We hire out farm machinery, and customers keep asking for something to sow cover crops and top-dress fertiliser where a tractor can't go. I'd like our own battery drone for spreading granules from 0.5 to 6 mm. It should carry 50 litres and up to 30.2 kg, empty a full load within two minutes over a strip about 6 m wide, and stay up at least six minutes from a full load on one battery. Our chargers are for 14-cell packs, 51.8 V. Our insurance class allows 10.4 kW of continuous motor power. It also has to see obstacles ahead, hold its height over the crop and show the pilot a picture.

These machines get no mercy. They'll be dropped onto their feet (call it 3 g, fully loaded), hosed down every evening and left full of fertiliser dust. Two people lift it, so keep it under 45 kg with the battery and an empty hopper. For transport it must fit a 1200 x 800 mm pallet and stay under 900 mm high, and a farmer must get it from there to ready without tools. It must refuse to take off if anything that carries a motor isn't locked. We bill by the kilo spread, so it has to know what's left to about half a kilo. Changing from one seed to the next means cleaning the spreading gear by hand, also without tools.

Plan on 3,000 a year. I want the build cost under 6,000 dollars including the first battery. Motors and battery will eat most of that, so be stingy with everything else. Our depots have ordinary hand tools and must be able to replace whatever gets broken off.

# The design

**What 70 kg asks of the rotors**

The limit is 45 kg empty; I aim for 40, so take-off with 30.2 kg of granules is near 70 kg. That is 687 N, or 172 N per rotor with four rotors. The 10.4 kW limit gives each motor 2600 W, so propeller size comes first.

A 1092 mm propeller sweeps 0.94 m², and the ideal hover power is 172^1.5 / √(2 × 1.225 × 0.94) = 1490 W. At a usual 70% for the blades and 86% for motor and controller, that is 2130 W at the shaft and about 2480 W from the battery. A 914 mm propeller would need 2960 W, so it is out. Six smaller rotors would match the swept area, but with two more motors, controllers, arms and locks. The price decides for four. A lost motor then means a lost aircraft. That stays open until the buyer has answered; if it won't do, at least six rotors are needed. The flight controller has still to be set to keep it under 10 m and 7 m/s, inside a fence, and to stop all motors once one is lost. Braking at 3 m/s² takes it 7² / 6 = 8 m past the fence, a second's delay 7 and the fall 7 × √(2 × 10 / 9.81) = 10, so the field is cleared of people to 30 m beyond it.

Direct drive keeps gears out of the dust. At 2600 rpm the shaft needs 2130 / 272 = 7.8 N m. A 111 x 15 motor is rated at 7 N m, so a full aircraft would hover above its continuous torque until the hopper had partly emptied. Mine has a stack 18 mm high, for 7 × 18 / 15 = 8.4 N m. That covers 2600 × 0.86 / 272 = 8.2, all that its 2600 W can give. Its controller is set to hold the peak at 14, to spare the arms' latches. The higher stacks add 0.5 kg, so a full aircraft weighs 70.5 kg and hovers on 173 N per rotor: 2140 W and 7.9 N m at the shaft, 2490 W from the battery. Motor temperature is the first thing to test.

**Arms that pass each other**

Loose arms would fit the pallet, but farmers lose them. Mine fold through 133° beside two rails, the front pair pointing aft and the rear pair forward. The rails slope 12°, so hinges 520 mm apart differ by 108 mm in height. With upright hinge pins, the upper tube's underside would lie 108 − 25 = 83 mm above the lower tube's axis, where the folded blades lie at 95 mm. Leaning the pins 6.5° to the nose gives 520 × sin 18.5° = 165 mm between axes, and 140 mm of room.

The arm is a 50 x 2 carbon tube bonded into a cast sleeve. At the sleeve's mouth, hover bends it with 172 N × 0.544 m = 94 N m, or 27 MPa. The hinge pin takes 113 N m over ears about 45 mm apart, so 2.5 kN. At its tapped end only 30 mm² is left, which gives 83 MPa in shear. The peak thrust of 309 N makes it 150, still easy in shear for hardened 420 stainless; bending, and fatigue at the thread, have yet to be worked out.

A handle with an eccentric pulls the arm onto its stop with 900 N, 40 mm from the pin: 36 N m. At a motor's peak the front arms need about 31 of that: 14 for its torque and, because the pin leans, 309 N × sin 6.5° × sin 47° × 0.656 m = 17 for its thrust. Disc springs hold that force through wear and heat. A sprung plunger must be pulled before the handle opens. A magnet in each handle works a switch in the sleeve, and the flight controller won't arm until all four are shut. The switch tells of the arm's position too, since a stud ties the handle to the fork. The stud's springs are 6.3 mm high as fitted and 6.0 when flat, so the handle shuts only with the arm within 0.3 / 40 rad, or half a degree, of its stop.

**Frame and landing gear**

Forks and sleeves are deep, ribbed shapes. Milling thousands from solid would waste most of each billet, so they are die-cast in A380 and only seats, faces and some of the holes are machined. That means draft, cored cells and even walls. Rails and cross beams are 60 x 30 x 2 box in 6061, sawn and drilled. A rotor bends a beam's end with 172 N × 0.535 m = 92 N m. Two M6 screws into a bonded plug draw the beam onto the fork, for a joint meant to stay shut up to 200 N m.

The skids are single bent tubes, clamped in cast sockets and shod in rubber. Everything that strikes the ground comes off with screws.

**Weighing and emptying the hopper**

The hopper sits between the rails, close to the middle of the rotors. Its load is 47 mm ahead of that middle, so emptying it shifts only 296 N × 0.047 / 1.4 = 10 N between the front and rear pairs. It is a closed form with hollow ears. Injection moulding would need two halves and a weld, so it is rotomoulded in HDPE, with a cheap tool and generous radii. Three 50 kg load cells carry it, and the spreader hangs from its neck. Its ears have play, so that the plastic can grow without forcing the cells.

A spinning disc covers a strip from one outlet; a blower and tubes would add power and places to clog. The 236 mm disc at 1100 rpm has a rim speed of 13.6 m/s. I estimate 28 kg a minute through the open gate, which needs 0.467 kg/s × 0.118² × 115 = 0.75 N m. The agitator adds about 0.1. A 120 W motor through a 3:1 belt gives 1.0 N m and stands aside from the flow.

The gate is an acetal ring with three windows under a stainless plate, turned by a servo at 4:1. Felt lifts it with up to 45 N; at a friction of 0.3 on both faces that takes about 1.5 N m of the 3.8 available. The rest is for trapped granules. A crank of 2 mm throw shakes a finger over each window.

With its leads unplugged, two star knobs release the spreader, and a thumb nut and clip release the disc. Five thumb screws then release the gate's housing with the gate, which could only be rinsed through if it were screwed shut. They turn in metal inserts, as threads in plastic would soon wear out. With the servo left shut and the gate pushed onto its shut stop, the teeth are 1° from their place and 4° from the next, so the gate goes back on the right tooth. It also fits upside down, though, and its windows then stand 20° from the plate's instead of 60°, which leaves 34 − 20 = 14° open when shut. So its upper face has still to be marked. The spreader must drop 30.7 mm to clear the neck, and the spindle's end is 31 mm above the ground. Tolerances and the squeeze of the rubber feet can use up that 0.3 mm, and skids and crossbars stand all round, so two people then lift the aircraft off it.

**Battery and current**

Loaded hover draws 4 × 2490 / 51.8, about 192 A, so 30 Ah lasts 9.4 minutes to empty and 7.5 at 80%. The pack goes low behind the hopper, where its bay leaves 4.9 litres. That is 317 Wh per litre, which is tight, and a stock pack would stand out of the tail. The cells get 3.5 litres, so 444 Wh per litre; a maker must confirm that at 192 A, or the bay must grow. A made-up pack is my price for a low, compact body.

Its cradle is bent from 4 mm 5052 plate. A 3 g landing puts 300 N on a 340 mm span, about 150 MPa at the socket's screw holes against a yield near 190. The holes' notches and repeated landings aren't in that sum yet. The pack's centre of mass lies a few millimetres ahead of the floor's front edge, so guides and locks must keep it from tipping.

Two 14 x 6 copper bars in a lidded tub feed all four controllers. The current parts at the pack's bolt in the middle, so beside its hole 96 A / 44 mm² = 2.2 A/mm². The motor leads have no fuses of their own, since a blown one would stop a rotor; only the pack's fuse covers them. The pack's protection must cut off a shorted lead before it burns, yet never when all four motors peak together, which would drop the aircraft. I want 800 A for 0.05 s, still to be written into the pack's specification: the four peaks draw 560 A, and even a short of 2000 A warms a 10 AWG lead by only about 40 K in that time. A weaker fault is left to the pack's fuse, which must carry those 560 A for seconds. As 600 A heats the lead by over 60 K a second, that is too slow to save it. Before release each lead needs its own cut-off, which still passes a peak of 140 A. These cut-offs and the pack's protection have to be tested with faults and with peaks. At each hinge the leads wind round a drum of 14 mm radius, so there they never bend tighter than three diameters. The three boards have gasketed covers and latched plugs, and the first CAN bus serves only the speed controllers. Lidars ahead and below, a tilting camera and two satellite antennas are bought. The camera's 9 g, even 5 mm off its axis, would need only 0.0004 N m of the tilt motor's 0.01.

**Order of building**

Frame, cradle and trays with their boards come first. Then the arms go on their pins, and their power plugs are mated behind the forks. Bus bars, landing gear, canopies, hopper and spreader follow, and last the propellers and the pack. A broken arm comes off as a unit: lower canopy at that end off, plugs apart, latch open, pin out.

**Check**

- 50 litres: nominal, to be confirmed by filling the first moulding. 30.2 kg: not shown yet. Hover takes 7.9 N m of the 8.4 that the motors are rated for, but both are estimates, and the most loaded rotor has to be worked out; to be tested in flight. Motors that run too hot need a higher stack.
- Two minutes to empty: estimated 65 s, to be tested with 0.5 and 6 mm granules. 6 m strip: to be tested.
- Six minutes loaded: 7.5 calculated, to be tested.
- 51.8 V, 14 cells: met. 10.4 kW: met by rating, 4 × 2600 W; the 4% in hand at full load is only calculated, and is to be tested.
- Under 45 kg: met, 40.3 kg.
- Pallet: met, about 970 x 690 mm of 1200 x 800 with the blades tucked in. Height: met, 774 mm of 900 at the lid.
- Ready without tools: met; all latches and blades work by hand.
- No take-off unlocked: to be tested with each handle in turn left open, then laid down outside its seat.
- Half a kilo: to be tested; cables and vibration also act on the cells.
- Cleaning without tools: spreader, disc and gate all come off by hand. How well they clean is still to be tested, and so is whether the thumb screws stay tight in flight. The gate's upper face has still to be marked.
- 3 g landing: to be tested; I have worked out only single parts, and legs, mounts and load cells still lack their sums.
- Hosing: to be tested. Fertiliser dust: likewise, first on the open motors and zinc-plated rivet nuts.
- Obstacles, height and picture: sensors fitted, to be tested.
- Depot repair: met with hand tools, but sleeve and tube are replaced together.
- 6,000 dollars: not costed; prices for 3,000 a year are needed before release. Four rotors, cast forks, sawn box, laser-cut trays and the rotomoulded hopper serve it; the made-up pack works against it.

design.py (build123d, millimetres) builds the pieces and their assembly, and ends with product, the parts list, where each made piece names the folder of its shop programs. Its other words: bodies: what moves as one, the first standing still; joins: how the copies of a body hold; joints: a tree, each at 0 in the pose drawn; stops: copies that meet at the end of a range; loops: pins that close a linkage; couples: gears, screws, belts and cables; cables: drawn only; order: each copy with the way it comes from, and how far; show: about six seconds of the product at work; bends: pressed aside as the other moves; carries: the load of its use; yearly: how many are made in a year; spec: the ratings, loads, sizes and flows of such a product; drives: what moves each axis; tools: tool points with their payload; balances: it walks, flies, swims or balances. Part 1 of 6:

FILE: design.py
"""Granule-spreading quadcopter, 50 litres. The nose points to -x, and the spreader's axis is x = y = 0."""
import math
from collections import defaultdict, namedtuple
from functools import cache

from build123d import *


Bore = namedtuple("Bore", "at along d depth tapped", defaults=[False])
PITCH = {2: 0.4, 3: 0.5, 4: 0.7, 5: 0.8, 6: 1, 8: 1.25}
CLEAR = {2: 2.4, 3: 3.4, 4: 4.5, 5: 5.5, 6: 6.6}
PILOT = {2.2: 1.7, 2.9: 2.3, 3.5: 2.8, 4.2: 3.3}
NUT_AF, NUT_H, INSERT_D, INSERT_L = {5: 8, 6: 10}, {5: 4.7, 6: 5.2}, 5, 8  # ISO 4032 nuts, and M4 inserts
X, Y, Z = Vector(1, 0, 0), Vector(0, 1, 0), Vector(0, 0, 1)
UP = (Align.CENTER, Align.CENTER, Align.MIN)
CUT, BEARING_PRESS = Mode.SUBTRACT, 0.02
DRAFT, LEAST_DRAFT, STOCK = 1, 0.6, 0.3  # degrees on moulded and cast walls, and on deep or fitting ones; the least that is left on a casting to be machined
RIVET_NUT_HOLE, RIVET_NUT_HEAD_D, RIVET_NUT_HEAD_H, CLINCH_HOLE = 5, 8, 0.8, 5.4  # M3 blind rivet nuts, M4 self-clinching nuts

# Frame: two sloping rails between four forks. The hinge pins lean to the nose, so that folded arms pass each other.
FRAME_X, FRAME_Z, RAIL_SLOPE, HINGE_LEAN = 67, 485, 12, 6.5
HINGE_S, HINGE_Y = 260, 255
KINK = RAIL_SLOPE + HINGE_LEAN
BOX_W, BOX_H, BOX_WALL, BOX_R = 30, 60, 2, 1
RAIL_Y, RAIL_END = 185, 8
RAIL_BOLTS = [(s, t) for s in (19, 45.5) for t in (-22.5, 22.5)]
BEAM_X, BEAM_BOLT_Y, BEAM_PLUG_L, BEAM_PLUG_BORE, BEAM_PLUG_SINK = -59, 77, 28, 20, 0.3
DRAW_SCREWS_Z = (-20, 20)  # the screws that draw the beam's end onto the fork
BEAM_PORT_Y, BEAM_PORT_D, CRUSH_TUBE_D, ACCESS_D = 152, 30, 10, 8
BOX_PLAY, BOND_GAP, BEAM_TIE_Y, LINER_T, LINER_L = 0.7, 0.1, -90, 1.5, 4
INSIDE_W, INSIDE_H = BOX_W - 2 * (BOX_WALL + BOND_GAP), BOX_H - 2 * (BOX_WALL + BOND_GAP)
# Fork: x toward the rail, y inboard, z along the hinge pin
FORK_H, FORK_GAP, FORK_WEB, FORK_WALL, FORK_LUG_R, FORK_FACE_Y = 84, 68, 6, 4, 22, 36
FORK_SEAT_Y = HINGE_Y - RAIL_Y - BOX_W / 2
FORK_BACK_Y, FORK_WEB_Y = FORK_SEAT_Y + BOX_W, FORK_SEAT_Y - FORK_WEB
FORK_END_X = BEAM_X - BOX_W / 2
FORK_SIDE = [(-150, FORK_H / 2), (16, FORK_H / 2), (51, 32, 4), (61, 14, 3), (39, -52, 3), (17, -FORK_H / 2, 9), (-150, -FORK_H / 2)]
STOP_X, STOP_Y, STOP_RIB_X, STOP_RIB_T, STUD_SLOT_W, STUD_SLOT_END = -21, 16, -38, 6, 11, -57
PORT_X, PORT_D = -6, 20
POCKET_S, POCKET_TOP, POCKET_R, PANEL_S, PANEL_L, PANEL_W, BOLT_WELL_D = 36, 38, 9, 45, 29, 11.5, 9.5  # along and across the rail
FORK_CORNER_CELL = [(39.5, 30.5, 1.5), (49.5, 30.5, 1.5), (41, 42.5, 1.5), (33, 42.5, 1), (39.5, 36, 4)]
# The cells of its two flanges: corners, and the height of their floor
FORK_CELLS = [([(-69, 19), (-38, 19), (-38, 48), (-69, 48)], 37), ([(-64, 15), (-15, -16), (-15, 15)], 37), ([(-18, 19), (-11, 19), (-11, 13), (20, 13), (21, 29), (-18, 29)], 37),
              ([(-34, 31), (-21, 31), (-21, 41), (15, 41), (15, 33), (24, 33), (26, 52), (-34, 52)], 37), ([(-70.5, 56), (-54, 56), (-54, 69), (-66.5, 69), (-66.5, 81.5), (-70.5, 81.5)], 35), ([(-50, 56), (-20, 56), (-20, 81.5), (-50, 81.5)], 35),
              ([(-16, 56), (4, 56), (4, 72), (1, 72), (1, 81.5), (-7, 81.5), (-7, 72), (-16, 72)], 36.5)]
FORK_SLOPE_CELL = [(7.5, 54), (50, 54), (50, 81.5), (15, 81.5), (15, 72), (7.5, 72)]
PIN_D, PIN_L, PIN_HEAD_D, PIN_HEAD_H, SPACER_D = 8, 78, 14, 3, 16
# Arm: x outward from the hinge pin, y to the latch
ARM_ANGLE, ARM_L, TUBE_D, TUBE_WALL, TUBE_FROM, TUBE_TIP = 47, 656, 50, 2, 42, 44
KNUCKLE_R, KNUCKLE_H, KNUCKLE_X, SPACER_T, SPACER_SINK, SLEEVE_BORE = 20, 64.7, 16, 2.5, 1, TUBE_D + 0.2
SLEEVE_D, SLEEVE_STEP, SLEEVE_NOSE_D, SLEEVE_L, SLEEVE_BOLT_X = 63, 97, 58, 112, 104
SLEEVE_WALL, KNUCKLE_BOSS_D, KNUCKLE_RIBS, TAPER_ANGLE = 4.5, 20, ((0, 8), (80, 4), (180, 4), (270, 4)), 256
WING_H, WING_Y, WING_END, KEEPER_H, KEEPER_R, HORN_Y, STUD_GROOVE_W = 34, 47, 66, 21, 12, 43, 9.4
WINDOW_X, WINDOW_H, WINDOW_CORNER, WINDOW_WALL_X, THROAT_D = 36, 25.2, 6.5, -7, 48
DRUM_R, GUARD_T, GUARD_H, GUARD_TOP = 14, 2, 21, 38  # the motor leads bend round the drum at three of their diameters
LATCH_Y, ANCHOR_X, HANDLE_X, STUD_L, STUD_AF, STUD_END, STUD_SHANK, STUD_THREAD = 40, -2, 67, 90, 6, 12, 22.5, 11.5
ANCHOR_L, HANDLE_W, HANDLE_L, HANDLE_SLOT, HANDLE_SLOT_END, PIN_FLAT = 23, 17, 46, 10.6, 31, 2.5
CAM_R, CAM_THROW, OVER_CENTRE = 6.8, 1.5, 15  # the handle's eccentric, and the degrees by which it shuts past centre
DISC_SPRING, SPRINGS_NESTED, SPRING_PACKS, SPRING_CONE = (5.2, 10, 0.5), 3, 4, 0.08  # 7 long when free; at 6.3 they pull the stud with 900 N
PLUNGER_D, PLUNGER_L, PLUNGER_PIN, PLUNGER_TRAVEL, CATCH_X, CATCH_AF, CATCH_NECK, CATCH_SEAT_Y = 8, 15, 4, 4, 91.8, 8, 4, 31.1
HALL_X, HALL_D, HALL_L, HALL_Y = 106, 6, 15, 28.6
HALL_LOOP_L, HALL_LOOP_R, HALL_LOOP_Y = 30, 7, 6  # the slack in the switch's lead
CLIP_S, CLIP_W, CLIP_PLATE, CLIP_T, CLIP_SCREWS, CLIP_MOUTH, CLIP_RIB = 57, 31, 58, 4, 24, 56.4, 2.5
BUMPER_D, BUMPER_H, BUMPER_X = 10, 5, -12.5
TIE_S, TIE_D = (-159, 142), 8
# Drive: x along the arm from the motor's axis, z up from the tube's axis
CLAMP_FROM, CLAMP_D, CLAMP_LUG_W, CLAMP_LUG_Z, CLAMP_SLIT = -48, 58, 22, -42, 2
CLAMP_SCREWS_X, CLAMP_SCREW_Z, CLAMP_CUTS_X = (-33, -2, 29), -35, (-17.5, 13.5)
CLAMP_FOOT_W, CLAMP_FOOT_Z, CLOCK_PINS_X, CLOCK_PIN_D, CLOCK_PIN_L = 36, -45, (-8, 5), 3, 8
TABLE_W, TABLE_Z, TABLE_T = 82, 32, 6
MOTOR_SCREWS = [(x, y) for x in (-20, 20) for y in (-34, 34)]
BASE_D, BASE_FOOT_D, BASE_Z, BASE_BAYS, BASE_WALL, POST_D, POST_Z = 116, 88, 40, 12, 2.6, 36, 68
BEARING_6902 = (15, 28, 7)
MOTOR_BEARINGS_Z, WAVE_SPRING = (38, POST_Z - BEARING_6902[2]), (23, 27.6, 0.3, 1.4)  # bore, outside, sheet and fitted height
STATOR_D, STATOR_Z, STATOR_H, STATOR_TEETH, MAGNETS = 111, 47, 18, 36, 42
BELL_D, BELL_BORE, BELL_FROM, BELL_RIM_Z, BELL_TOP, BELL_VENTS = 120, 116, 41, 70, 77, 18
SHAFT_SEAT_D, SHAFT_HEAD_D, SHAFT_HEAD_H = 16, 20, 3
YOKE_H, YOKE_W, YOKE_HUB_D, YOKE_PCD, YOKE_SINK, PIVOT_X = 12, 26, 44, 30, 4.5, 43
BLADE_T, BLADE_ROOT_D, BLADE_WASHER_T, PROP_CAP_T, PROP_CAP_W = 11, 30, 1, 6, 22
BUSH_D, BUSH_SINK, CAP_SINK = 10, 3, 4
BLADE_SPRING, BLADE_SHIM, PIVOT_WASHER = (10.2, 16, 0.6, 1.2), (10, 16, 1), (6.4, 12, 1.6)  # three nested wave springs, 1.63 high when free and 0.6 when flat, between two shims
SPRING_GAP = BLADE_SPRING[3] + 2 * BLADE_SHIM[2]
BUSH_L = BUSH_SINK + BLADE_T + 2 * BLADE_WASHER_T + SPRING_GAP + CAP_SINK
BLADE_Z = BELL_TOP + YOKE_H + BLADE_WASHER_T + BLADE_T / 2
# Blade rows: radius from the pivot, chord, thickness, pitch angle, sweep, height
BLADE_ROWS = [(6, 22, 9, 0, 0, 0), (26, 27, 10, 2, 0, 0), (55, 50, 9, 17, -5, -3), (95, 80, 8, 21, -13, -7), (150, 82, 7, 17, -13, -6),
              (240, 70, 5.5, 12, -9, -3), (340, 57, 4, 9, -6, -4), (430, 44, 3, 7, -5, -10), (480, 32, 2.4, 6, -8, -17), (503, 16, 1.6, 5, -14, -23)]
PROP_HEADINGS = {(-1, -1): 72, (-1, 1): 31, (1, 1): -35, (1, -1): 89}
BLADE_LAG = {(-1, -1): (-3.5, 3.5), (1, -1): (1, -1.2)}
ESC_FROM, ESC_TO, ESC_W, ESC_TOP, ESC_EAR_Z, ESC_EAR_T, ESC_PORT_X = -182, -66, 56, 61, 28, 8, -92
ESC_PORT_D, PORT_LINER_Z = 24, 18
SADDLE_X, SADDLE_L, SADDLE_SCREWS = -142, 56, [(x, y) for x in (-20, 20) for y in (-33, 33)]
LAMP_FLANGE_D, LAMP_D, LAMP_L, LAMP_SPIGOT_L, LAMP_SCREW_X, LAMP_RING_X = 56, 44, 30, 20, -12, -5
# Landing gear
SKID_Y, SKID_D, SKID_WALL, SKID_R, SKID_Z = 198, 28, 1.5, 70, 24
LEG_ANGLE, HEEL_X, ARCH_ANGLE, ARCH_Z, TEE_X, TEE_Z, FOOT_X = 59.5, 467, 49, 138, 202, 94, 315
FRONT_LEG_TOP, REAR_LEG_X, REAR_LEG_TOP, SOCKET_DEPTH, SOCKET_BORE = 471, 293, 378, 40, SKID_D + 0.1
MOUNT_W, MOUNT_FLANGE_W, MOUNT_FLANGE_T, MOUNT_WALL, MOUNT_WEB, MOUNT_LUG_W, MOUNT_SLIT = 34, 52, 5, 3.5, 5, 14, 3
MOUNT_SCREWS = [(x, y) for x in (-14, 8) for y in (-21.5, 21.5)]
# Each mount: along the fork, the ends of its flange, its ribs with their depth and its gusset; from the top of its leg, (x, z), its fin, and its clamp with the top of the slit
Mount = namedtuple("Mount", "flange ribs gusset fin lug screws slit")
MOUNTS = {
    -1: Mount((-57, 16), ((-54, 15), (-44, 15)), [(-54, 1), (-54, -14), (-42, -27), (-25, -27), (-25, 1)], [(15, 38), (23, 27, 6), (27.5, -2, 6), (27.5, -18, 6), (15, -39)],
              [(-15, -14), (-28, -14, 2), (-27, -39.5, 4), (-15, -39.5)], [(-21.8, -21), (-21.8, -34)], -14),
    1: Mount((-22, 52), ((-19, 28), (-2, 28)), [(-19, 1), (-19, -26), (22, -26), (22, 1)], [(-15, 6), (-29, 3, 3), (-35, -1, 2), (-35, -15, 3), (-15, -39)],
             [(15, -24), (31, -24, 3), (31, -56, 4), (19, -56, 4), (19, -39), (15, -39)], [(24.5, -34), (24.5, -50)], -20),
}
HANGER_Y, HANGER_T, HANGER_TOP, HANGER_W, HANGER_EYE, HANGER_EYE_D = 16, 2, -27, 16, (31, -68), 17
STAY_D, STAY_END_L, STAY_END_D, STAY_NECK_L = 12, 50, 17, 18
CROSSBAR_D, CROSSBAR_WALL, CROSSBAR_L, TEE_L, TEE_BRANCH, TEE_BOLT_Y = 20, 1.5, 351, 62, 60, 42
TEE_LUGS, TEE_LUG_H, TEE_BOSS_H, FOOT_L, FOOT_EAR_Z, FOOT_TOP, HALF_GAP = [(-18, -21), (18, -21)], 9, 14, 36, 21, 28, 0.3

# Faceted bodies: a side outline (x, z), half a plan (x, y), half a front outline (y, z) and skew facets through three corners
HOPPER_WALL, HOPPER_EDGE, HOPPER_BLEND, HOPPER_TOP = 3, 7, 4, 766
SPIGOT_D, SPIGOT_Z, OUTLET_D, NECK_X = 120, 146, 100, 93
MOUTH = [(-148, 80), (-93, 152), (125, 152), (179, 80)]
MOUTH_FLANGE = 18
HOPPER_BODIES = [
    dict(side=[(-163, 600), (-163, 367), (-46, 196), (20, 196), (96, 272), (96, 600)], plan=[(-163, 95), (-112, 167), (56, 167), (96, 152)], front=[(167, 322), (90, 224)],
         skew=[[(-163, 95, 367), (-112, 167, 411), (-68, 167, 322)], [(-163, 95, 534), (-112, 167, 522), (-96, 167, 548)]]),
    dict(side=[(0, 590), (0, 200), (40, 200), (207, 339), (207, 590)], plan=[(0, 158), (175, 158), (207, 112)], front=[(158, 312), (90, 226)],
         skew=[[(207, 112, 339), (175, 158, 361), (108, 158, 312)]]),
    dict(side=[(-164, 692), (-164, 548), (-130, 470), (130, 470), (130, 724), (-130, 724)], plan=[(-164, 96), (-82, 182), (45, 182), (84, 166)], front=[(150, 712), (182, 690)],
         skew=[[(-164, 96, 692), (-82, 182, 690), (-92, 152, 712)], [(-82, 182, 572), (30, 182, 549), (30, 162, 513)], [(45, 182, 690), (45, 150, 712), (100, 150, 700)]]),
    dict(side=[(10, 720), (10, 470), (190, 470), (209, 508), (209, 667), (136, 720)], plan=[(10, 158), (60, 172), (168, 172), (209, 118)], front=[(148, 710), (172, 688), (172, 531), (150, 493)],
         skew=[[(114, 172, 688), (166, 172, 649), (209, 118, 660)], [(168, 172, 506), (209, 118, 510), (193, 106, 473)]]),
    dict(side=[(MOUTH[0][0], HOPPER_TOP), (MOUTH[0][0], 630), (MOUTH[-1][0], 630), (MOUTH[-1][0], HOPPER_TOP)], plan=MOUTH),
]
NECK_R, NECK_FOOT_R, NECK_FOOT, NECK_KNEE, NECK_TOP = 94.5, 72, 173, 187, 285
FLUTES, FLUTE_R, FLUTE_DEPTH = (-51, -17, 17, 51), 40, 3.5  # degrees from either side's middle
EAR_X, EAR_Z, EAR_H, EAR_BLEND, EAR = 148, 542, 17, 11, [(96, 150), (118, 201), (169, 201), (169, 150)]
NOSE_EAR_X, NOSE_EAR_Z, NOSE_EAR_W, NOSE_EAR_H = -178, 596, 52, 40
CELL_H, CELL_SEAT_R, POST_L, POST_W, POST_SEAM, POST_SEAM_DEPTH = 16, 12, 52, 28, 8, 0.8
CUP_D, CUP_BORE, CUP_SPIGOT_D, CUP_HOLE, SHOULDER_D, SHOULDER_L = 17, 15, 12, 9.6, 8, 10
POST_SCREWS = {1: [(-16, 0), (16, 0)], -1: [(x, y) for x in (-7, 7) for y in (-8, 8)]}
SENSOR_Z, SENSOR_SCREWS_Z, SPARE_SCREWS_Z = 219, (205, 233), (202, 240)
# Lid
RIM_Z, RIM_TOP, RIM_T, LID_LAP, LID_Z, LID_TOP, LID_WALL = 730, 746, 4, 10, 747, 774, 2.5
RIM_SCREW_Y, RIM_SCREW_Z, LID_HINGE, LID_HINGE_Y, KNUCKLE_W, CHEEK_W = 22, 736, (201, 739), 52, 4.4, 4
CATCH_PIVOT, CATCH_W, LIP_Z, HINGE_FOOT = (-162, 736), 18, 755, (186.5, 717)
RIM_SLOT_H, RIM_SLOTS, RIM_FLANGE_T, HINGE_PLAY = 8, ((19, 45), (-120.5, 29)), 2.5, 0.3  # each slot by its x and its length along x
LIP_BEAD, GASKET_T, GASKET_W, WAVE_GAP = 0.5, 7.5, 7, 0.6

# Canopies. "lean" gives the draft of the plan's faces above a height.
CANOPY_WALL, CANOPY_EDGE = 2.5, 3.5
GATE_LAND_W, GATE_LAND_H = 14, 2.2  # a flat at each tip for the mould's gate
NOSE_LINE = [(-424, 12, 591), (-401, 72, 606), (-346, 150, 589), (-281, 185.5, 589)]  # hood and chin meet along it
HOOD_CREST = [(-440, 536), (-411, 636), (-355, 651), (-300, 663.5), (-226, 678), (-176, 686), (-100, 630)]
HOOD_FACETS = [[*NOSE_LINE[:2], (-411, 10, 636)], [*NOSE_LINE[1:3], (-346, 146, 618)], [*NOSE_LINE[2:], (-281, 181.5, 622)], [(-400, 60, 634), (-350, 146, 618), (-229, 140, 647)]]
HOOD = dict(side=[*HOOD_CREST, (-60, 600), (-60, 536)], plan=[(-275, 187), (-60, 187)], lean=(590, 1.5), skew=HOOD_FACETS)
HOOD_DECK = [(-293, 168), (-229, 140), (-215, 112), (-40, 112)]  # the wall round the sunk deck of each antenna
DECK_Z, DECK_SLOPE, DECK_LEVEL, DECK_LEAN = 612, 20, 635, 10  # its height at the hood's side and its slope; the height at which its wall is drawn, and its lean
CHIN = dict(side=[(-439, 617), (-363, 484), (-181, 444), (-181, 617)], plan=[(-275, 187), (-181, 187)], lean=(590, -1.5),
            skew=[[*NOSE_LINE[:2], (-363, 62, 484)], [*NOSE_LINE[1:3], (-338, 146, 550)], [*NOSE_LINE[2:], (-281, 180, 550)], [(-338, 146, 550), (-275, 183, 555), (-300, 112, 470)]])
NOSE_SEAM = [(-480, NOSE_LINE[0][2]), *[(x, z) for x, _, z in NOSE_LINE], (-269, 576)]
HOOD_SKIRT = [(-175, 590), (-138, 581), (-124, 561), (-85, 552), (-78, 760), (0, 760)]
CHIN_SKIRT = [(-264, 494), (-247, 487), (-240, 380), (-150, 380)]
HOOD_BAYS = [dict(side=[(-173, 500), (-166, 790), (100, 790), (100, 500)], plan=[(-168, 97), (-115, 171.5), (-80, 190)], lean=(690, 1.5)),
             dict(side=[(-203, 500), (-196, 790), (-100, 790), (-100, 500)], plan=[(-203, 31), (-100, 31)], lean=(690, 1.5))]  # the hopper and its nose ear lift out through these
CONE_X, CONE_Y, CONE_Z, CONE_TOP, CONE_FOOT_D, CONE_TOP_D = -190, 146, 612, 667, 56, 36
TAIL = dict(side=[(208, 436), (236, 524), (267, 542), (335, 528), (478, 478), (502, 432), (515, 385), (208, 385)],
            plan=[(208, 187), (385, 187), (440, 150), (502, 62)], lean=(432, 1.5),
            skew=[[(236, 187, 518), (335, 187, 517), (300, 172, 542)], [(335, 187, 520), (419, 165, 474), (478, 70, 482)]])
TAIL_SPINE = dict(side=[(330, 470), (330, 562), (348, 555), (410, 528), (477, 494), (492, 446), (440, 446)], plan=[(330, 114), (450, 104), (496, 54)], lean=(490, 6),
                  skew=[[(350, 84, 555), (477, 50, 494), (372, 112, 522)]])
BELLY = dict(side=[(510, 451), (459, 331), (395, 316), (320, 307), (320, 451)], plan=[(320, 187), (385, 187), (440, 150), (502, 62)], lean=(432, -1.5),
             front=[(187, 369), (160, 343), (100, 311)], skew=[[(502, 62, 430), (421, 150, 369), (459, 62, 331)]])
TAIL_SEAM = [(570, 432), (404, 432)]
TAIL_SKIRT = [(394, 485), (310, 477), (272, 482), (215, 490), (150, 490)]
BELLY_SKIRT = [(401.5, 392), (358, 386), (350, 250), (280, 250)]
BATTERY_BAY = dict(side=[(100, 400), (343, 400), (349, 640), (100, 640)], plan=[(100, 156), (345, 156)], lean=(477, -1.5))
WELL_D, WELL_DRAFT = 11, 1.5
HOOD_POSTS, HOOD_POST_D, CHIN_WELLS = [(-286, 150), (-350, 98)], 10, [(-292, 78), (-368, 46)]
TAIL_WELLS, BELLY_WELLS = [(440, 112), (472, 30)], [(418, 109), (446, 72)]
CHIN_FLOOR, BELLY_FLOOR = CHIN["side"][1:3], BELLY["side"][2:0:-1]

# Sensors, along the floor that carries them
CAMERA_X, CAMERA_Z, DOME_D, DOME_Z, CAMERA_NECK_Z, CAMERA_RING_D = -296, 397, 42, 419, 435, 50
BULKHEAD_Z, DOME_GASKET, BUNG, BUNG_Y = 422, (38.6, 44.6), (3, 4.6, 6), 6.5  # what seals the dome below the neck's windows
BRACKET_WALL, NECK_W, NECK_CORNER, NECK_WINDOWS_X, NECK_WINDOW_W = 2.5, 46, 8, (-8.5, 8.5), 10
LIDAR_SCREWS, LAMP_BRACKET_SCREWS, RADAR_SCREWS = [(12, -15), (12, 15)], [(40, -14), (40, 14)], [(47, -16), (47, 16)]
CAMERA_SCREWS, CAMERA_PAD = [(69, -12), (69, 12)], 3.6  # upright, on level pads inside the chin
LIDAR_PORT, CAMERA_PORT, RADAR_PORT, FLOOR_PORT_D = (18, 0), (69, 0), (47, 0), 13  # their plugs pass
# Electrics
TRAY_T, TRAY_BEND_R, FRONT_TRAY_Z, REAR_TRAY_Z, TRAY_FLANGE_W, TRAY_SCREW_Y, TRAY_PORT_X, TRAY_PORT_D = 2, 2, 584, 398, {-1: 112, 1: 146}, 44, -372, 20
FRONT_TRAY = [(-392, 62, 8), (-340, 134, 8), (-280, 164, 8), (-172, 164, 8), (-172, 128, 8), (-240, 100, 8), (-240, 60, 3), (-275, 60, 1.5), (-275, 56, 1.5)]
REAR_TRAY = [(481, 50, 8), (446, 124, 8), (403, 124, 6), (403, 73)]
LEAD_PORT = (411, 86)  # each breaks the rear tray's edge, so that a lead comes out sideways once its grommet is pulled
TRAY_SCREWS_Z, BRACE_Y, BRACE_T, BRACE_SCREWS_X, PROP_AT = (-14, 14), 61, 8, (-286, -372), (-250, 138)
BRACE_EDGE = [(-96, 0), (-96, -13, 2), (-14, -28, 12), (7, -76, 3)]  # about its first screw
BOARDS, BOARD_T, BOARD_GAP, FRONT_BOARD_X, REAR_BOARD_X = {"front": (56, 100), "rear": (56, 100), "spreader": (72, 50)}, 1.6, 6, -322, 434
BOARD_HOLES = {name: [(x * (length / 2 - 5), y * (width / 2 - 5)) for x in (-1, 1) for y in (-1, 1)] for name, (length, width) in BOARDS.items()}
COVER_GAP, COVER_WALL, COVER_TOP, SEAL_T, SEAL_SET = 0.7, 2, 12, 3, 2  # the gasket as cut and as squeezed
SOCKETS, SOCKET_TOP = {2: (8.5, 7.1), 3: (8.5, 9.1), 4: (8.5, 11.1), 6: (12.9, 9.9), 8: (12.6, 11.9)}, 13  # bodies by poles of the sealed, latched JST JWPF, 3 A a pole
PLUGS = {  # place and poles; on each board, a size that carries 51.8 V carries nothing else
    "front": {"left": (0, 41, 6), "right": (0, -41, 6), "trunk": (20.5, -19, 8), "nose": (20.5, -33.5, 3), "power": (21, 35.5, 3), "flight": (-20, 0, 8), "sensing": (-20, -15, 8),
              "lidar": (-20, 30, 4), "link": (-20, 16, 2), "weight": (-20, -30, 4), "rear sensors": (5, -27, 4)},
    "rear": {"left": (0, 41, 6), "right": (0, -41, 6), "trunk": (20.5, -22, 8), "nose": (20.5, -7, 3), "power": (-20, 0, 2), "battery": (-20, 14, 4), "height": (20.5, 22, 4),
             "left weight": (-20, 30, 4), "right weight": (-20, -30, 4)},
    "spreader": {"power": (2, 17.5, 8), "neck": (-15, 17.5, 6), "motor": (17, 17.5, 4), "throttle": (30, 6, 2), "servo": (-30, 6, 3)},
}
BUS_L, BUS_W, BUS_T, BUS_X, BUS_Z, BUS_BOLT_Y, BUS_FOOT_Y, BUS_TERMINALS = 130, 14, 6, (421, 445), 411, -6.5, 61, (-51, -30.5, 30.5, 51)
TUB_W, TUB_L, TUB_WALL, TUB_TOP, TUB_LID_T, TUB_LIP, TUB_PILLAR_Y, SEAL_SLIT = 56, 136, 2, 435, 3, 1, 44, 0.5
CARRIER_SCREWS = [(sum(BUS_X) / 2, y) for y in (-22, 22)]
BATTERY_X, BATTERY_L, BATTERY_W, BATTERY_Z, BATTERY_H, GRIP_X = 281, 122, 304, 343, 183, 38  # 4.9 litres
KEEL_L, KEEL_W, KEEL_H, KEEL_CHAMFER, BASE_L, BASE_H, BATTERY_CORNER = 68, 184, 40, 18, 86, 82, 12  # the pack's narrower base, and its keel between the leg mounts
KEEL_X, LOCK_Z, LOCK_BLOCK, LOCK_SCREW_X = 316, 357, (34, 17, 25), 12  # the pack's locks stand on the cradle's floor
LOCK_D, LOCK_PITCH, LOCK_L, LOCK_PIN, LOCK_TRAVEL, LOCK_AF, LOCK_HEX, LOCK_KNOB_D, LOCK_KNOB_H = 10, 1, 17, 5, 5, 13, 6, 21, 20  # an index plunger M10x1
CRADLE_T, CRADLE_BEND_R = 4, 4  # the pack's whole weight hangs on this plate
CRADLE_SIDE = [(292, 349), (274, 367, 4), (274, 381, 3), (240, 381, 4), (240, 436, 4), (266, 472, 6), (316, 464, 6), (316, 372, 3), (340, 372, 3)]
GUIDE_L, GUIDE_Y, GUIDE_T, GUIDE_SCREW_Y, GUIDE_SCREWS, GUIDE_H, GUIDE_TAPER = 30, 146, 4, 157, (-9, 9), 90, 5
SOCKET_X, SOCKET_SIZE, SOCKET_BLADES, SOCKET_SCREW_Y, GRIP_RECESS = 316, (40, 96, 22), 8, 38, 20
SOCKET_LEAD_Z = BATTERY_Z + SOCKET_SIZE[2] / 2

# Spreader
SHROUD_D, SHROUD_Z, SHROUD_TOP_D, SHROUD_TOP, SHROUD_T, SHROUD_BORE, SHROUD_PCD = 358, 60, 226, 91, 1.2, 156, 196
SHROUD_SCREWS = (275, 347, 59, 112, 203)  # one stands aside for the pinion
COLLAR_D, COLLAR_TOP, CASING_Z, CASING_D, CASING_FLANGE_T, CASING_WALL = 130, 168, 112, 180, 4, 3
SKIRT_D, SKIRT_TOP, CASING_RIBS, KNOB_Z, KNOB_R, KNOB_ANGLES = 145, 141, (25, 215, 270, 330), 157, 71.5, (0, 238)
STAR_D, STAR_H, STAR_HUB_D, STAR_HUB_H, STAR_LOBES, STAR_STUD = 25, 16, 12, 8, 7, 16  # DIN 6336
CASING_SCREWS, CASING_PCD, THUMB_SCREW_L = (12, 55, 185, 240, 300), 168, 12
PLATE_T, GATE_T, GATE_D, GATE_TRAVEL, WINDOW_R, WINDOW_ANGLE, WINDOWS_AT = 1.5, 6, 132, 60, (33, 60), 34, (30, 150, 270)
MODULE, GATE_TEETH, PINION_TEETH, SERVO_ANGLE = 2, 72, 18, 140
GATE_BORE, FELT_BORE, FELT_T, FELT_SEAT, LEDGE_GAP, HORN_D, HORN_T, HORN_END, HORN_PCD = 133, 128, 5, 4.75, 0.3, 20, 4, 16, 14
GATE_Z = CASING_Z - PLATE_T - 0.05 - GATE_T
PINION_Z = GATE_Z - 0.7
SERVO_Z = PINION_Z + GATE_T + HORN_END
SERVO_R = MODULE * (GATE_TEETH + PINION_TEETH) / 2
SERVO_HOLES = [(x, y) for x in (-34.85, 14.65) for y in (-5, 5)]  # standard servo ears
BELT_PITCH, BELT_W, BIG_TEETH, SMALL_TEETH, BELT_CENTRES, PULLEY_Z = 3, 9, 48, 16, 116, 113  # HTD 3M
TUNNEL_R, TUNNEL_TOP, DISC_MOTOR_Z, DISC_MOTOR_PCD, BELT_SLACK, LOBE_SCREWS = (26, 19.5), 130, 137, 28, 1.5, [(-23.5, 132), (23.5, 132)]
BEARING_6800, DISC_BEARINGS_Z, HUB_TOP, HUB_D, HUB_FLANGE_D, SEAL = (10, 19, 5), (135, 152), 165, 26, 33, (12, 22, 7)
SPINDLE_FROM, SPINDLE_THREAD_TO, SPINDLE_FLAT, SPINDLE_TOP, R_PIN_Z = 31, 52, 4.1, 172, 34.5  # short enough for spreader and disc to come off on the ground
BEARING_698, THROW, CRANK_SHOULDER_D, AGITATOR_HUB_D, AGITATOR_HUB_H, AGITATOR_PCD = (8, 19, 6), 2, 10.5, 32, 7, 26
FINGER_R, FINGER_BEND, FINGER_L, FINGER_W, FINGER_TIP_W, PEG_Y, PEG_D, PEG_L, PEG_BOSS_TOP = 32, 80, 53.5, 10, 5, 40, 4, 30, 160
BAY_X, BAY_Y, BAY_Z, BAY_T, DISC_HUB_TOP = 34, 119, 146, 3.6, 77  # the wall that carries the spreader's board
DISC_D, DISC_Z, DISC_VANES, DISC_HUB_Z, THUMB_NUT_D, THUMB_NUT_H = 236, 53, 6, 49.6, 46, 12


# ---- Shapes that many pieces use

def polar(radius, degrees):
    return radius * math.cos(math.radians(degrees)), radius * math.sin(math.radians(degrees))


def tan(degrees):
    return math.tan(math.radians(degrees))


def spot(frame, *point):
    """A point of that frame, as seen from outside it."""
    return (frame * Pos(*point)).position


def heading(frame, way):
    return spot(frame, *way) - frame.position


def facing(point, way):
    """The place at that point whose z is that way."""
    return Plane(Vector(*point), z_dir=way).location


def both_sides(half):
    """Half an outline, from one end to the other, with its mirror image."""
    return [*half, *[(x, -y, *r) for x, y, *r in half[::-1]]]


def pairs(spots):
    return [(x, hand * y) for x, y in spots for hand in (-1, 1)]


def side_plane(y):
    """Sketches (x, z) at that y; they are extruded toward -y."""
    return Plane.XZ.offset(-y)


def outline(points, plane=Plane.XY):
    """A face through corners (x, y), or (x, y, radius) for a rounded one."""
    with BuildSketch() as sketch:
        corners = [p[:2] for p in points]
        turn = sum(a[0] * b[1] - a[1] * b[0] for a, b in zip(corners, corners[1:] + corners[:1]))
        Polygon(*(corners if turn > 0 else corners[::-1]), align=None)
        for x, y, radius in (p for p in points if len(p) == 3):
            fillet(sketch.vertices().sort_by_distance((x, y, 0))[0], radius)
    return plane * sketch.sketch


def sector(inner, outer, start, end, corner=0.0):
    with BuildSketch() as sketch:
        Circle(outer)
        Circle(inner, mode=CUT)
        add(outline([(0, 0), *[polar(2 * outer, start + (end - start) * k / 4) for k in range(5)]]), mode=Mode.INTERSECT)
        if corner:
            fillet(sketch.vertices(), corner)
    return sketch.sketch


def belt_shape(big, small, centres):
    """The outline round two circles, the second on +y."""
    lean = math.degrees(math.asin((big - small) / centres))
    (x0, y0), (x1, y1) = polar(big, lean), polar(small, lean)
    with BuildSketch() as sketch:
        with BuildLine():
            Line((x0, y0), (x1, centres + y1))
            ThreePointArc((x1, centres + y1), (0, centres + small), (-x1, centres + y1))
            Line((-x1, centres + y1), (-x0, y0))
            ThreePointArc((-x0, y0), (0, -big), (x0, y0))
        make_face()
    return sketch.sketch


def rod(d, z0, z1, at=(0, 0), mode=Mode.ADD):
    with Locations((*at, z0)):
        Cylinder(d / 2, z1 - z0, align=UP, mode=mode)


def pin(d, start, way, length, mode=Mode.ADD):
    with Locations(facing(start, way)):
        Cylinder(d / 2, length, align=UP, mode=mode)


def block(x, y, z, mode=Mode.ADD):
    with Locations((sum(x) / 2, sum(y) / 2, sum(z) / 2)):
        Box(abs(x[1] - x[0]), abs(y[1] - y[0]), abs(z[1] - z[0]), mode=mode)


def turned(profile, mode=Mode.ADD, at=(0, 0)):
    """Revolves corners (radius, z) about an upright axis."""
    revolve(Pos(*at) * outline(profile, Plane.XZ), Axis((*at, 0), Z), mode=mode)


def boss(d, z0, z1, at, mode=Mode.ADD):
    """A round that is d across at z0, and has its draft toward z1."""
    turned([(0, z0), (d / 2, z0), (d / 2 - abs(z1 - z0) * tan(DRAFT), z1), (0, z1)], mode, at)


def pilot(screw, mouth, end, at):
    """A moulded hole for a tapping screw."""
    half = abs(end - mouth) / 2 * tan(LEAST_DRAFT)
    turned([(0, mouth), (PILOT[screw] / 2 + half, mouth), (PILOT[screw] / 2 - half, end), (0, end)], CUT, at)


def drawn(sketch, start, end, angle=DRAFT):
    """A prism on a sketch (x, y), from one height to another; it narrows on its way by its draft."""
    with BuildPart() as prism:
        extrude(sketch, abs(end - start), dir=Z)
        draft(prism.faces().filter_by(Plane.XY, reverse=True), Plane.XY, angle)
        if end < start:
            mirror(about=Plane.XY, mode=Mode.REPLACE)
    return Pos(0, 0, start) * prism.part


def drawn_y(sketch, start, end, angle=DRAFT):
    """The same on a sketch (x, z), from one y to another."""
    return Plane.XZ * drawn(sketch, -start, -end, angle)


def drawn_both(sketch, half, angle=DRAFT):
    """Both ways from a parting at z = 0."""
    return drawn(sketch, 0, half, angle) + drawn(sketch, 0, -half, angle)


def rectangle(x, y, corner=0.0):
    return outline([(a, b, *[corner] * bool(corner)) for a, b in ((x[0], y[0]), (x[1], y[0]), (x[1], y[1]), (x[0], y[1]))])


def rounded_off(corners, radius):
    return outline([(x, y, radius) for x, y in corners])


def slab(corners, thick, level, way, angle=LEAST_DRAFT):
    """A wall on corners (x, z), about y = 0. It is so thick at that level, and gets thinner that way."""
    heights = [z for _, z, *_ in corners]
    section = both_sides([(z, thick / 2 - way * (z - level) * tan(angle)) for z in (min(heights) - 1, max(heights) + 1)])
    with BuildPart() as wall:
        extrude(outline(corners, Plane.XZ), thick, both=True)
        extrude(outline([(y, z) for z, y in section], Plane.YZ), 600, both=True, mode=Mode.INTERSECT)
    return wall.part


def cored(holes):
    """Holes that the pins of a mould leave: d across at their far end, and wider toward their mouth."""
    for at, along, d, depth, _ in holes:
        with Locations(facing(at, along)):
            Cone(d / 2 + depth * tan(DRAFT), d / 2, depth, align=UP, mode=CUT)


def drilled(holes):
    """Drills holes to their full depth, with the drill's point; a tapped one is drilled two pitches deeper."""
    for at, along, d, depth, tapped in holes:
        core, floor = (d - PITCH[d], depth + 2 * PITCH[d]) if tapped else (d, depth)
        steps = [(d / 2, depth), (core / 2, depth)] if tapped else []
        with BuildPart(mode=Mode.PRIVATE) as drill:
            turned([(0, -0.5), (d / 2, -0.5), *steps, (core / 2, floor), (0, floor + 0.3 * core)])
        add(facing(at, along) * drill.part, mode=CUT)


def faceted(side, plan, front=(), skew=(), lean=(0, 0), inset=0.0, edge=0.0):
    """A convex body, symmetric about y = 0, with its faces set in by inset and its edges rounded by edge."""
    heart = Vector(sum(x for x, _ in side) / len(side), 0, sum(z for _, z in side) / len(side))
    sides = [[(a[0], 0, a[1]), (b[0], 0, b[1]), (a[0], 1, a[1])] for a, b in zip(side, side[1:] + side[:1])]
    flanks = [[(0, *a), (0, *b), (1, *a)] for a, b in zip(front, front[1:])] + list(skew)
    for a, b in zip(plan, plan[1:]):
        inward = (Vector(*b) - Vector(*a)).normalized().cross(Z)
        flanks.append([(*a, lean[0]), (*b, lean[0]), tuple(Vector(*a, lean[0]) + Z + inward * tan(lean[1]))])
    with BuildPart() as body:
        with Locations(heart):
            Box(900, 900, 900)
        for corners in sides + flanks + [[(x, -y, z) for x, y, z in facet] for facet in flanks]:
            a, b, c = map(Vector, corners)
            out = (b - a).cross(c - a).normalized()
            out = out if out.dot(a - heart) > 0 else -out
            split(bisect_by=Plane(a - out * (inset + edge), z_dir=out), keep=Keep.BOTTOM)
        if edge:
            offset(amount=edge, kind=Kind.ARC)
    return body.part


def gear_teeth(teeth, numbers, backlash=0.3):
    """Involute teeth of MODULE and 20 degrees, tooth 0 on +x, on a disc of the root diameter."""
    pitch_r = MODULE * teeth / 2
    base_r, root_r, tip_r = polar(pitch_r, 20)[0], pitch_r - 1.25 * MODULE, pitch_r + MODULE
    involute = lambda r: math.degrees(math.tan(a := math.acos(min(base_r / r, 1))) - a)
    half = lambda r: math.degrees((math.pi * MODULE - backlash) / 4 / pitch_r) + involute(pitch_r) - involute(r)
    radii = [max(base_r, root_r) + (tip_r - max(base_r, root_r)) * k / 5 for k in range(6)]
    with BuildSketch() as tooth:
        with BuildLine():
            flanks = [[polar(r, hand * half(r)) for r in radii] for hand in (-1, 1)]
            Spline(*flanks[0])
            Line(flanks[0][-1], flanks[1][-1])
            Spline(*flanks[1][::-1])
            Polyline(flanks[1][0], polar(root_r - 1, half(root_r)), polar(root_r - 1, -half(root_r)), flanks[0][0])
        make_face()
    with BuildSketch() as sketch:
        add([Rot(0, 0, 360 * k / teeth) * tooth.sketch for k in numbers])
        add(sector(1, root_r, 360 * (numbers[0] - 0.2) / teeth, 360 * (numbers[-1] + 0.2) / teeth)) if len(numbers) < teeth else Circle(root_r)
    return sketch.sketch


# ---- Frames of reference. end: -1 front, 1 rear; hand: -1 left, 1 right

RAIL = Pos(FRAME_X, 0, FRAME_Z) * Rot(0, RAIL_SLOPE, 0)
RAIL_IN_FORK = Rot(0, KINK, 0)
ARM_IN_FORK = Rot(0, 0, 180 + ARM_ANGLE) * Rot(180, 0, 0)
SERVO = Rot(0, 0, SERVO_ANGLE) * Pos(SERVO_R, 0, SERVO_Z) * Rot(0, 0, 90) * Rot(180, 0, 0)


def hinge_frame(end, hand):
    return Pos(spot(RAIL, end * HINGE_S, hand * HINGE_Y, 0)) * Rot(0, -HINGE_LEAN, 0)


def fork_frame(end, hand):
    return hinge_frame(end, hand) * Rot(0, 90 + 90 * end, 0)


def beam_frame(end):
    return hinge_frame(end, 0) * Pos(-end * BEAM_X, 0, 0)


def floor_frame(floor):
    (x0, z0), (x1, z1) = floor
    return Pos(x0, 0, z0) * Rot(0, math.degrees(math.atan2(z0 - z1, x1 - x0)), 0)


def leg_frame(end):
    """At the top of a leg, with z up the tube."""
    if end > 0:
        return Pos(REAR_LEG_X, 0, REAR_LEG_TOP)
    return Pos(-HEEL_X + (FRONT_LEG_TOP - SKID_Z) / tan(LEG_ANGLE), 0, FRONT_LEG_TOP) * Rot(0, 90 - LEG_ANGLE, 0)


# ---- Frame

RAIL_L, BEAM_L = 2 * (HINGE_S - RAIL_END), 2 * (HINGE_Y - FORK_SEAT_Y)
POST_S = spot(RAIL.inverse(), EAR_X, 0, EAR_Z - CELL_H - 24).X
SCREW_AND_ACCESS = (1, CLEAR[4]), (-1, ACCESS_D)  # a screw bears on one wall, and its head passes the other
RAIL_HOLES = [
    *[Bore((end * (HINGE_S - s), -BOX_W / 2, t), Y, CLEAR[5], BOX_W) for end in (-1, 1) for s, t in RAIL_BOLTS],
    *[Bore((end * CLIP_S + s * CLIP_SCREWS, -BOX_W / 2, t * CLIP_SCREWS), Y, RIVET_NUT_HOLE, BOX_W) for end in (-1, 1) for s in (-1, 1) for t in (-1, 1)],
    *[Bore((POST_S + s, y, way * BOX_H / 2), -way * Z, d, BOX_WALL + 1) for s, y in POST_SCREWS[1] for way, d in SCREW_AND_ACCESS],
    *[Bore((s, 0, -BOX_H / 2), Z, RIVET_NUT_HOLE, BOX_WALL + 1) for s in TIE_S],
]

BEAM_HOLES = [
    *[Bore((0, hand * (HINGE_Y - BEAM_BOLT_Y), BOX_H / 2), -Z, CLEAR[5], BOX_H) for hand in (-1, 1)],
    *[Bore((*at, way * BOX_H / 2), -way * Z, d, BOX_WALL + 1) for at in POST_SCREWS[-1] for way, d in SCREW_AND_ACCESS],
    Bore((0, -BEAM_TIE_Y, -BOX_H / 2), Z, RIVET_NUT_HOLE, BOX_WALL + 1),
    *[Bore((-BOX_W / 2, hand * BEAM_PORT_Y, 0), X, BEAM_PORT_D, BOX_W) for hand in (-1, 1)],
    *[Bore((way * BOX_W / 2, y, z), -way * X, d, BOX_WALL + 1) for z, y in pairs([(z, y) for z in TRAY_SCREWS_Z for y in (TRAY_SCREW_Y, BRACE_Y)]) for way, d in SCREW_AND_ACCESS],
]


def box_section(plane, length):
    with BuildSketch(plane) as section:
        RectangleRounded(BOX_W, BOX_H, BOX_R)
        Rectangle(BOX_W - 2 * BOX_WALL, BOX_H - 2 * BOX_WALL, mode=CUT)
    extrude(section.sketch, length / 2, both=True)


@cache
def make_side_rail():
    with BuildPart() as rail:
        box_section(Plane.YZ, RAIL_L)
        drilled(RAIL_HOLES)
    return rail.part


@cache
def make_cross_beam():
    with BuildPart() as beam:
        box_section(Plane.XZ, BEAM_L)
        drilled(BEAM_HOLES)
    return beam.part


BEAM_PLUG_HOLES = [*[Bore((0, y, 0), Z, 6, 13.5, True) for y in DRAW_SCREWS_Z], Bore((0, INSIDE_H / 2, BEAM_BOLT_Y - FORK_SEAT_Y - BEAM_PLUG_SINK), -Y, CLEAR[5], INSIDE_H)]


@cache
def make_beam_plug():
    """Bonded in just below the beam's end, so that two screws draw the whole section onto the fork: the joint stays shut up to 200 N m."""
    with BuildPart() as plug:
        with BuildSketch():
            RectangleRounded(INSIDE_W, INSIDE_H, 2)
            Circle(BEAM_PLUG_BORE / 2, mode=CUT)
        extrude(amount=BEAM_PLUG_L)
        drilled(BEAM_PLUG_HOLES)
    return plug.part


@cache
def make_rail_liner():
    """Keeps the leads off the rail's sawn end."""
    with BuildPart() as liner:
        block((-BOX_W / 2, BOX_W / 2), (-BOX_H / 2 + 1, BOX_H / 2 - 1), (0, LINER_T))
        add(drawn(rectangle((-INSIDE_W / 2, INSIDE_W / 2), (-INSIDE_H / 2, INSIDE_H / 2), 1), 0, -LINER_L))
        add(drawn(rectangle((LINER_T - INSIDE_W / 2, INSIDE_W / 2 - LINER_T), (LINER_T - INSIDE_H / 2, INSIDE_H / 2 - LINER_T), 3), LINER_T, -LINER_L), mode=CUT)
        fillet(liner.faces().sort_by(Axis.Z)[-1].inner_wires()[0].edges(), LINER_T - 0.1)
    return liner.part


ANCHOR = spot(ARM_IN_FORK, ANCHOR_X, LATCH_Y, 0)
FORK_WEB_HOLES = [
    *[Bore(spot(RAIL_IN_FORK, s, FORK_WEB_Y, t), Y, CLEAR[5], FORK_WEB) for s, t in RAIL_BOLTS],
    Bore((PORT_X, FORK_WEB_Y, 0), Y, PORT_D, FORK_WEB),
    *[Bore((BEAM_X, FORK_WEB_Y, z), Y, CLEAR[6], FORK_WEB) for z in DRAW_SCREWS_Z],
]
FORK_FACE_HOLES = [
    *[Bore((x, HINGE_Y - SKID_Y + y, way * FORK_H / 2), -way * Z, 4, 16 if y > 0 else 11, True) for x, y in MOUNT_SCREWS for way in (-1, 1)],
    Bore((BEAM_X, BEAM_BOLT_Y, FORK_H / 2), -Z, 9.5, 13),
    Bore((BEAM_X, BEAM_BOLT_Y, -FORK_H / 2), Z, 5, 14, True),
]
FORK_PIN_HOLES = [Bore((0, 0, PIN_L / 2), -Z, PIN_D, PIN_L + 3), Bore((ANCHOR.X, ANCHOR.Y, FORK_H / 2), -Z, PIN_D + 0.05, FORK_H / 2 + ANCHOR_L / 2 + 3)]


def on_rail(corners):
    """Corners along and across the rail, as the fork's (x, z)."""
    return [(*tuple(spot(RAIL_IN_FORK, s, 0, t))[::2], *r) for s, t, *r in corners]


def channel_side(t, *corner):
    """A wall of the bent channel, from the beam's side to the rail's."""
    return [(FORK_END_X - 10, t), (t * tan(KINK / 2), t, *corner), *on_rail([(70, t)])]


@cache
def fork_casting():
    """Two flanges on a web. Its die opens along y, and two slides form the flanges' outsides."""
    tip, lean = -FORK_LUG_R, tan(DRAFT)
    gap = FORK_GAP / 2 - STOCK / 2 - (STOP_Y - tip) * lean  # half the mouth, at the stop
    slope = [(POCKET_S, t) for t in (-POCKET_TOP, POCKET_TOP)]
    (x0, z0), (x1, z1) = on_rail(slope)
    knee = on_rail([((POCKET_TOP * polar(1, KINK)[0] - gap) / polar(1, KINK)[1], POCKET_TOP, 20)])[0]
    with BuildPart() as fork:
        extrude(outline(FORK_SIDE, side_plane(FORK_BACK_Y)), FORK_BACK_Y - tip)
        end_wall = [(FORK_END_X + abs(y - FORK_SEAT_Y) * lean, y) for y in (FORK_BACK_Y, FORK_SEAT_Y, STOP_Y)]
        extrude(outline([*end_wall, (-14, tip, FORK_LUG_R - 2), (FORK_LUG_R, tip, FORK_LUG_R - 2), (27.5, FORK_FACE_Y, 6), (70, FORK_FACE_Y), (70, FORK_BACK_Y)]), FORK_H, both=True, mode=Mode.INTERSECT)
        # the mouth for the arm, and the deep pocket behind it
        add(drawn_y(rectangle((-100, 100), (STOCK / 2 - FORK_GAP / 2, FORK_GAP / 2 - STOCK / 2)), tip, STOP_Y), mode=CUT)
        add(drawn_y(rectangle((0, 100), (-gap, gap)), STOP_Y, FORK_FACE_Y), mode=CUT)
        back = FORK_END_X + FORK_WALL
        pocket = [(back, -gap, 4), (x0 + (x1 - x0) * (-gap - z0) / (z1 - z0), -gap, POCKET_R), (x1, z1, POCKET_R), knee, (back, gap, 4)]
        add(drawn_y(outline(pocket), STOP_Y, FORK_WEB_Y), mode=CUT)
        # two ribs carry the anchor pin, and a third across them stops the arm; the end of the slot between them stops the open latch short of the canopy
        for way in (-1, 1):
            root = STUD_SLOT_W / 2 - 0.2
            add(drawn_y(rectangle((back - 2, STOP_X + (FORK_WEB_Y - STOP_Y) * lean), (way * root, way * (root + STOP_RIB_T + 0.5))), FORK_WEB_Y, STOP_Y))
            add(drawn_y(rectangle((STOP_RIB_X - STOP_RIB_T / 2, STOP_RIB_X + STOP_RIB_T / 2), (way * (root + 2), way * (gap + 2))), FORK_WEB_Y, STOP_Y))
        add(drawn_y(rectangle((STUD_SLOT_END - FORK_WALL, STUD_SLOT_END), (-root - 2, root + 2)), FORK_WEB_Y, STOP_Y))
        # the ribbed edge: a sunk panel between the wells of two bolts
        panel = [(PANEL_S + s * PANEL_W / 2, t * PANEL_L / 2, 1.5) for s, t in ((-1, -1), (1, -1), (1, 1), (-1, 1))]
        for cell in (panel, FORK_CORNER_CELL):
            add(drawn_y(outline(on_rail(cell)), FORK_FACE_Y, FORK_WEB_Y, 2 * DRAFT), mode=CUT)
        cored([Bore(spot(RAIL_IN_FORK, s, STOP_Y, t), Y, BOLT_WELL_D, FORK_WEB_Y - STOP_Y) for s, t in RAIL_BOLTS if s > POCKET_S])
        # one bent channel takes the rail, bolted to the web, and the cross beam, screwed to the web and to the floor
        roof, floor = BOX_H / 2 + BOX_PLAY + BOX_W * lean, STOCK - BOX_H / 2
        add(drawn_y(outline(channel_side(roof, 9) + channel_side(floor)[::-1]), FORK_BACK_Y, FORK_SEAT_Y), mode=CUT)
        for way in (-1, 1):
            for corners, level in FORK_CELLS:
                add(drawn(rounded_off(corners, 1.4), way * level, way * FORK_H, -3 * DRAFT), mode=CUT)
            boss(PIN_HEAD_D + 0.7, way * FORK_H / 2, way * PIN_L / 2, (0, 0), CUT)
        add(split(drawn(rounded_off(FORK_SLOPE_CELL, 2.5), FORK_H / 2, 10, 2 * DRAFT), Plane(RAIL_IN_FORK).offset(roof + FORK_WALL), mode=Mode.PRIVATE), mode=CUT)
        leads = [hole._replace(d=hole.d - 1.2 - 0.2 * hole.tapped, depth=7.5) for hole in FORK_FACE_HOLES + FORK_PIN_HOLES[1:]]  # for the drills
        cored(FORK_WEB_HOLES + leads)
    return fork.part


@cache
def make_fork_left():
    with BuildPart() as fork:
        add(fork_casting())
        block((-100, 100), (-FORK_LUG_R, STOP_Y), (-FORK_GAP / 2, FORK_GAP / 2), CUT)
        extrude(outline(channel_side(0) + channel_side(-BOX_H / 2)[::-1], side_plane(FORK_BACK_Y)), BOX_W, mode=CUT)
        drilled(FORK_PIN_HOLES + FORK_FACE_HOLES)
    return fork.part


def mirrored(part):
    with BuildPart() as other:
        add(part)
        mirror(about=Plane.XZ, mode=Mode.REPLACE)
    return other.part


@cache
def make_fork_right():
    return mirrored(make_fork_left())


CLIP_REACH, CLIP_SPOTS = HINGE_Y - RAIL_Y - BOX_W / 2, [(s * CLIP_SCREWS, 0, t * CLIP_SCREWS) for s in (-1, 1) for t in (-1, 1)]
FOLDED_ARM = Plane((0, -CLIP_REACH, (HINGE_S - CLIP_S) * tan(KINK)), x_dir=Y, z_dir=spot(Rot(0, -KINK, 0), 1, 0, 0))


def bumper_seat(way):
    """On a jaw of the left clip: its place, and the way into the jaw."""
    across = way * CLIP_MOUTH / 2
    return spot(FOLDED_ARM.location, BUMPER_X, across, -across * FOLDED_ARM.y_dir.X / FOLDED_ARM.z_dir.X), heading(FOLDED_ARM.location, (*polar(1, way * (90 - DRAFT)), 0))


def jaw_face(x, way, out=0.0):
    """A point on a jaw, across the folded arm."""
    return x, way * (CLIP_MOUTH / 2 + out + (BUMPER_X - x) * tan(DRAFT))


# Across the folded arm, x toward the rail: the back of the clip from the tip of its upper jaw to its plate, and the underside of its strut
CLIP_BACK = [(-25, 37), jaw_face(-18, 1, CLIP_T), (*jaw_face(2, 1, CLIP_T), 20), (27, 17, 20), (CLIP_REACH, -25)]
CLIP_BELLY = [(CLIP_REACH, -48), (CLIP_REACH - CLIP_T, -48), (2, -32), (-26, -31.4)]


def along_folded_arm(sketch):
    return extrude(FOLDED_ARM * sketch, 80, both=True, mode=Mode.PRIVATE)


@cache
def clip_hollow():
    """The strut is a channel, open toward the rail."""
    with BuildSketch() as section:
        add(outline([(CLIP_REACH, -44.9), (CLIP_REACH - CLIP_T, -44.8), (5, -29.9), (5, -28.3), (13, -24.8), (13, 20), (CLIP_REACH, 20)]))
        Circle(TUBE_D / 2 + 3.5, mode=CUT)
    with BuildPart() as hollow:
        add(along_folded_arm(section.sketch))
        add(drawn_y(rectangle((CLIP_RIB - CLIP_W / 2, CLIP_W / 2 - CLIP_RIB), (0, 150)), 0, -100), mode=Mode.INTERSECT)
    return hollow.part


@cache
def make_arm_clip_left():
    """Its jaws spring over the folded arm and keep it behind two rubber bumpers. It lies on the rail's outer face, y = 0."""
    with BuildSketch() as section:
        add(outline([*CLIP_BACK, *CLIP_BELLY, (-26, -30.3), jaw_face(-18.5, -1), jaw_face(-2, -1), polar(TUBE_D / 2, -60), (0, 0), polar(TUBE_D / 2, 60), jaw_face(-2, 1), jaw_face(-18.5, 1), (-27, 34.5)]))
        Circle(TUBE_D / 2, mode=CUT)
    with BuildPart() as clip:
        add(along_folded_arm(section.sketch))
        add(drawn_y(rectangle((-CLIP_W / 2, CLIP_W / 2), (0, 150)), 0, -100), mode=Mode.INTERSECT)
        add(drawn_y(rectangle((-CLIP_PLATE / 2, CLIP_PLATE / 2), (-BOX_H / 2, BOX_H / 2), 4), 0, -CLIP_T))
        add(clip_hollow(), mode=CUT)
        for at in CLIP_SPOTS:
            pin(CLEAR[3] + 0.2, at, -Y, CLIP_T, CUT)
            pin(RIVET_NUT_HEAD_D + 0.6, at, -Y, RIVET_NUT_HEAD_H, CUT)
    return clip.part


@cache
def make_arm_clip_right():
    return mirrored(make_arm_clip_left())


@cache
def make_bumper():
    with BuildPart() as bumper:
        turned([(0, 0), (BUMPER_D / 2, 0), (BUMPER_D / 2, -BUMPER_H, 2), (0, -BUMPER_H)])
    return bumper.part


def cable_clip_pins():
    """The seat of the screw, and that of the rivet nut's head."""
    with BuildPart() as screw:
        rod(CLEAR[3] + 0.2, -CLIP_T, -RIVET_NUT_HEAD_H)
        boss(7.2, -36, -CLIP_T, (0, 0))
    with BuildPart() as head:
        rod(RIVET_NUT_HEAD_D + 0.6, -RIVET_NUT_HEAD_H, 20)
    return screw.part, head.part


@cache
def make_cable_clip():
    """Hangs from z = 0. The cable runs along x, and is pushed in past two lips."""
    half = [(0, 6.5), (-16, 6.5, 2), (-17, 3.5), (-14.5, 2), (-13.5, 2), (-12, TIE_D / 2), (-CLIP_T, TIE_D / 2)]
    with BuildPart() as clip:
        add(Plane.YZ * drawn_both(outline([(y, z, *r) for z, y, *r in both_sides(half)]), 5.5, LEAST_DRAFT))
        add(cable_clip_pins(), mode=CUT)
    return clip.part


# The two rear posts stand on the rails, the front one on the cross beam; each carries a load cell under an ear of the hopper.
POST_FRAMES = {1: RAIL * Pos(POST_S, 0, BOX_H / 2), -1: beam_frame(-1) * Pos(0, 0, BOX_H / 2)}
CELL_SEATS = {1: (EAR_X, 0, EAR_Z - CELL_H), -1: (NOSE_EAR_X, 0, NOSE_EAR_Z - CELL_H)}


def post_holes(end):
    back = POST_FRAMES[end].inverse()
    return [*[Bore((*at, 0), Z, 4, 11.5, True) for at in POST_SCREWS[end]], Bore(spot(back, *CELL_SEATS[end]), heading(back, -Z), 6, 11 if end > 0 else 16, True)]


def weighing_post(end, corners):
    back, (x, _, z) = POST_FRAMES[end].inverse(), CELL_SEATS[end]
    top = [tuple(spot(back, x + dx, 0, z + dz))[::2] for dx, dz in corners]
    foot = [(-POST_L / 2 - 2, 0), (POST_L / 2 + 2, 0)] if end > 0 else [(-BOX_W / 2 + 3, 0), (BOX_W / 2, 0)]
    with BuildPart() as post:
        extrude(outline(foot + top, side_plane(POST_W / 2)), POST_W)
        with Locations(back * Pos(x, 0, z - POST_SEAM)):
            for hand in (-1, 1) * (end > 0):  # the groove under its head
                block((-POST_L, POST_L), (hand * (POST_W / 2 - POST_SEAM_DEPTH), hand * POST_W), (-1, 1), CUT)
        drilled(post_holes(end))
    return post.part


@cache
def make_rear_post():
    return weighing_post(1, [(POST_L / 2, 0), (-POST_L / 2, 0)])


@cache
def make_front_post():
    return weighing_post(-1, [(9, -12), (9, 0), (-83, 0)])


# ---- Arm

def heel(x, stock=0.0):
    """A point of the face that meets the fork's stop, by its x in the fork."""
    return tuple(spot(ARM_IN_FORK.inverse(), x, STOP_Y + stock, 0))[:2]
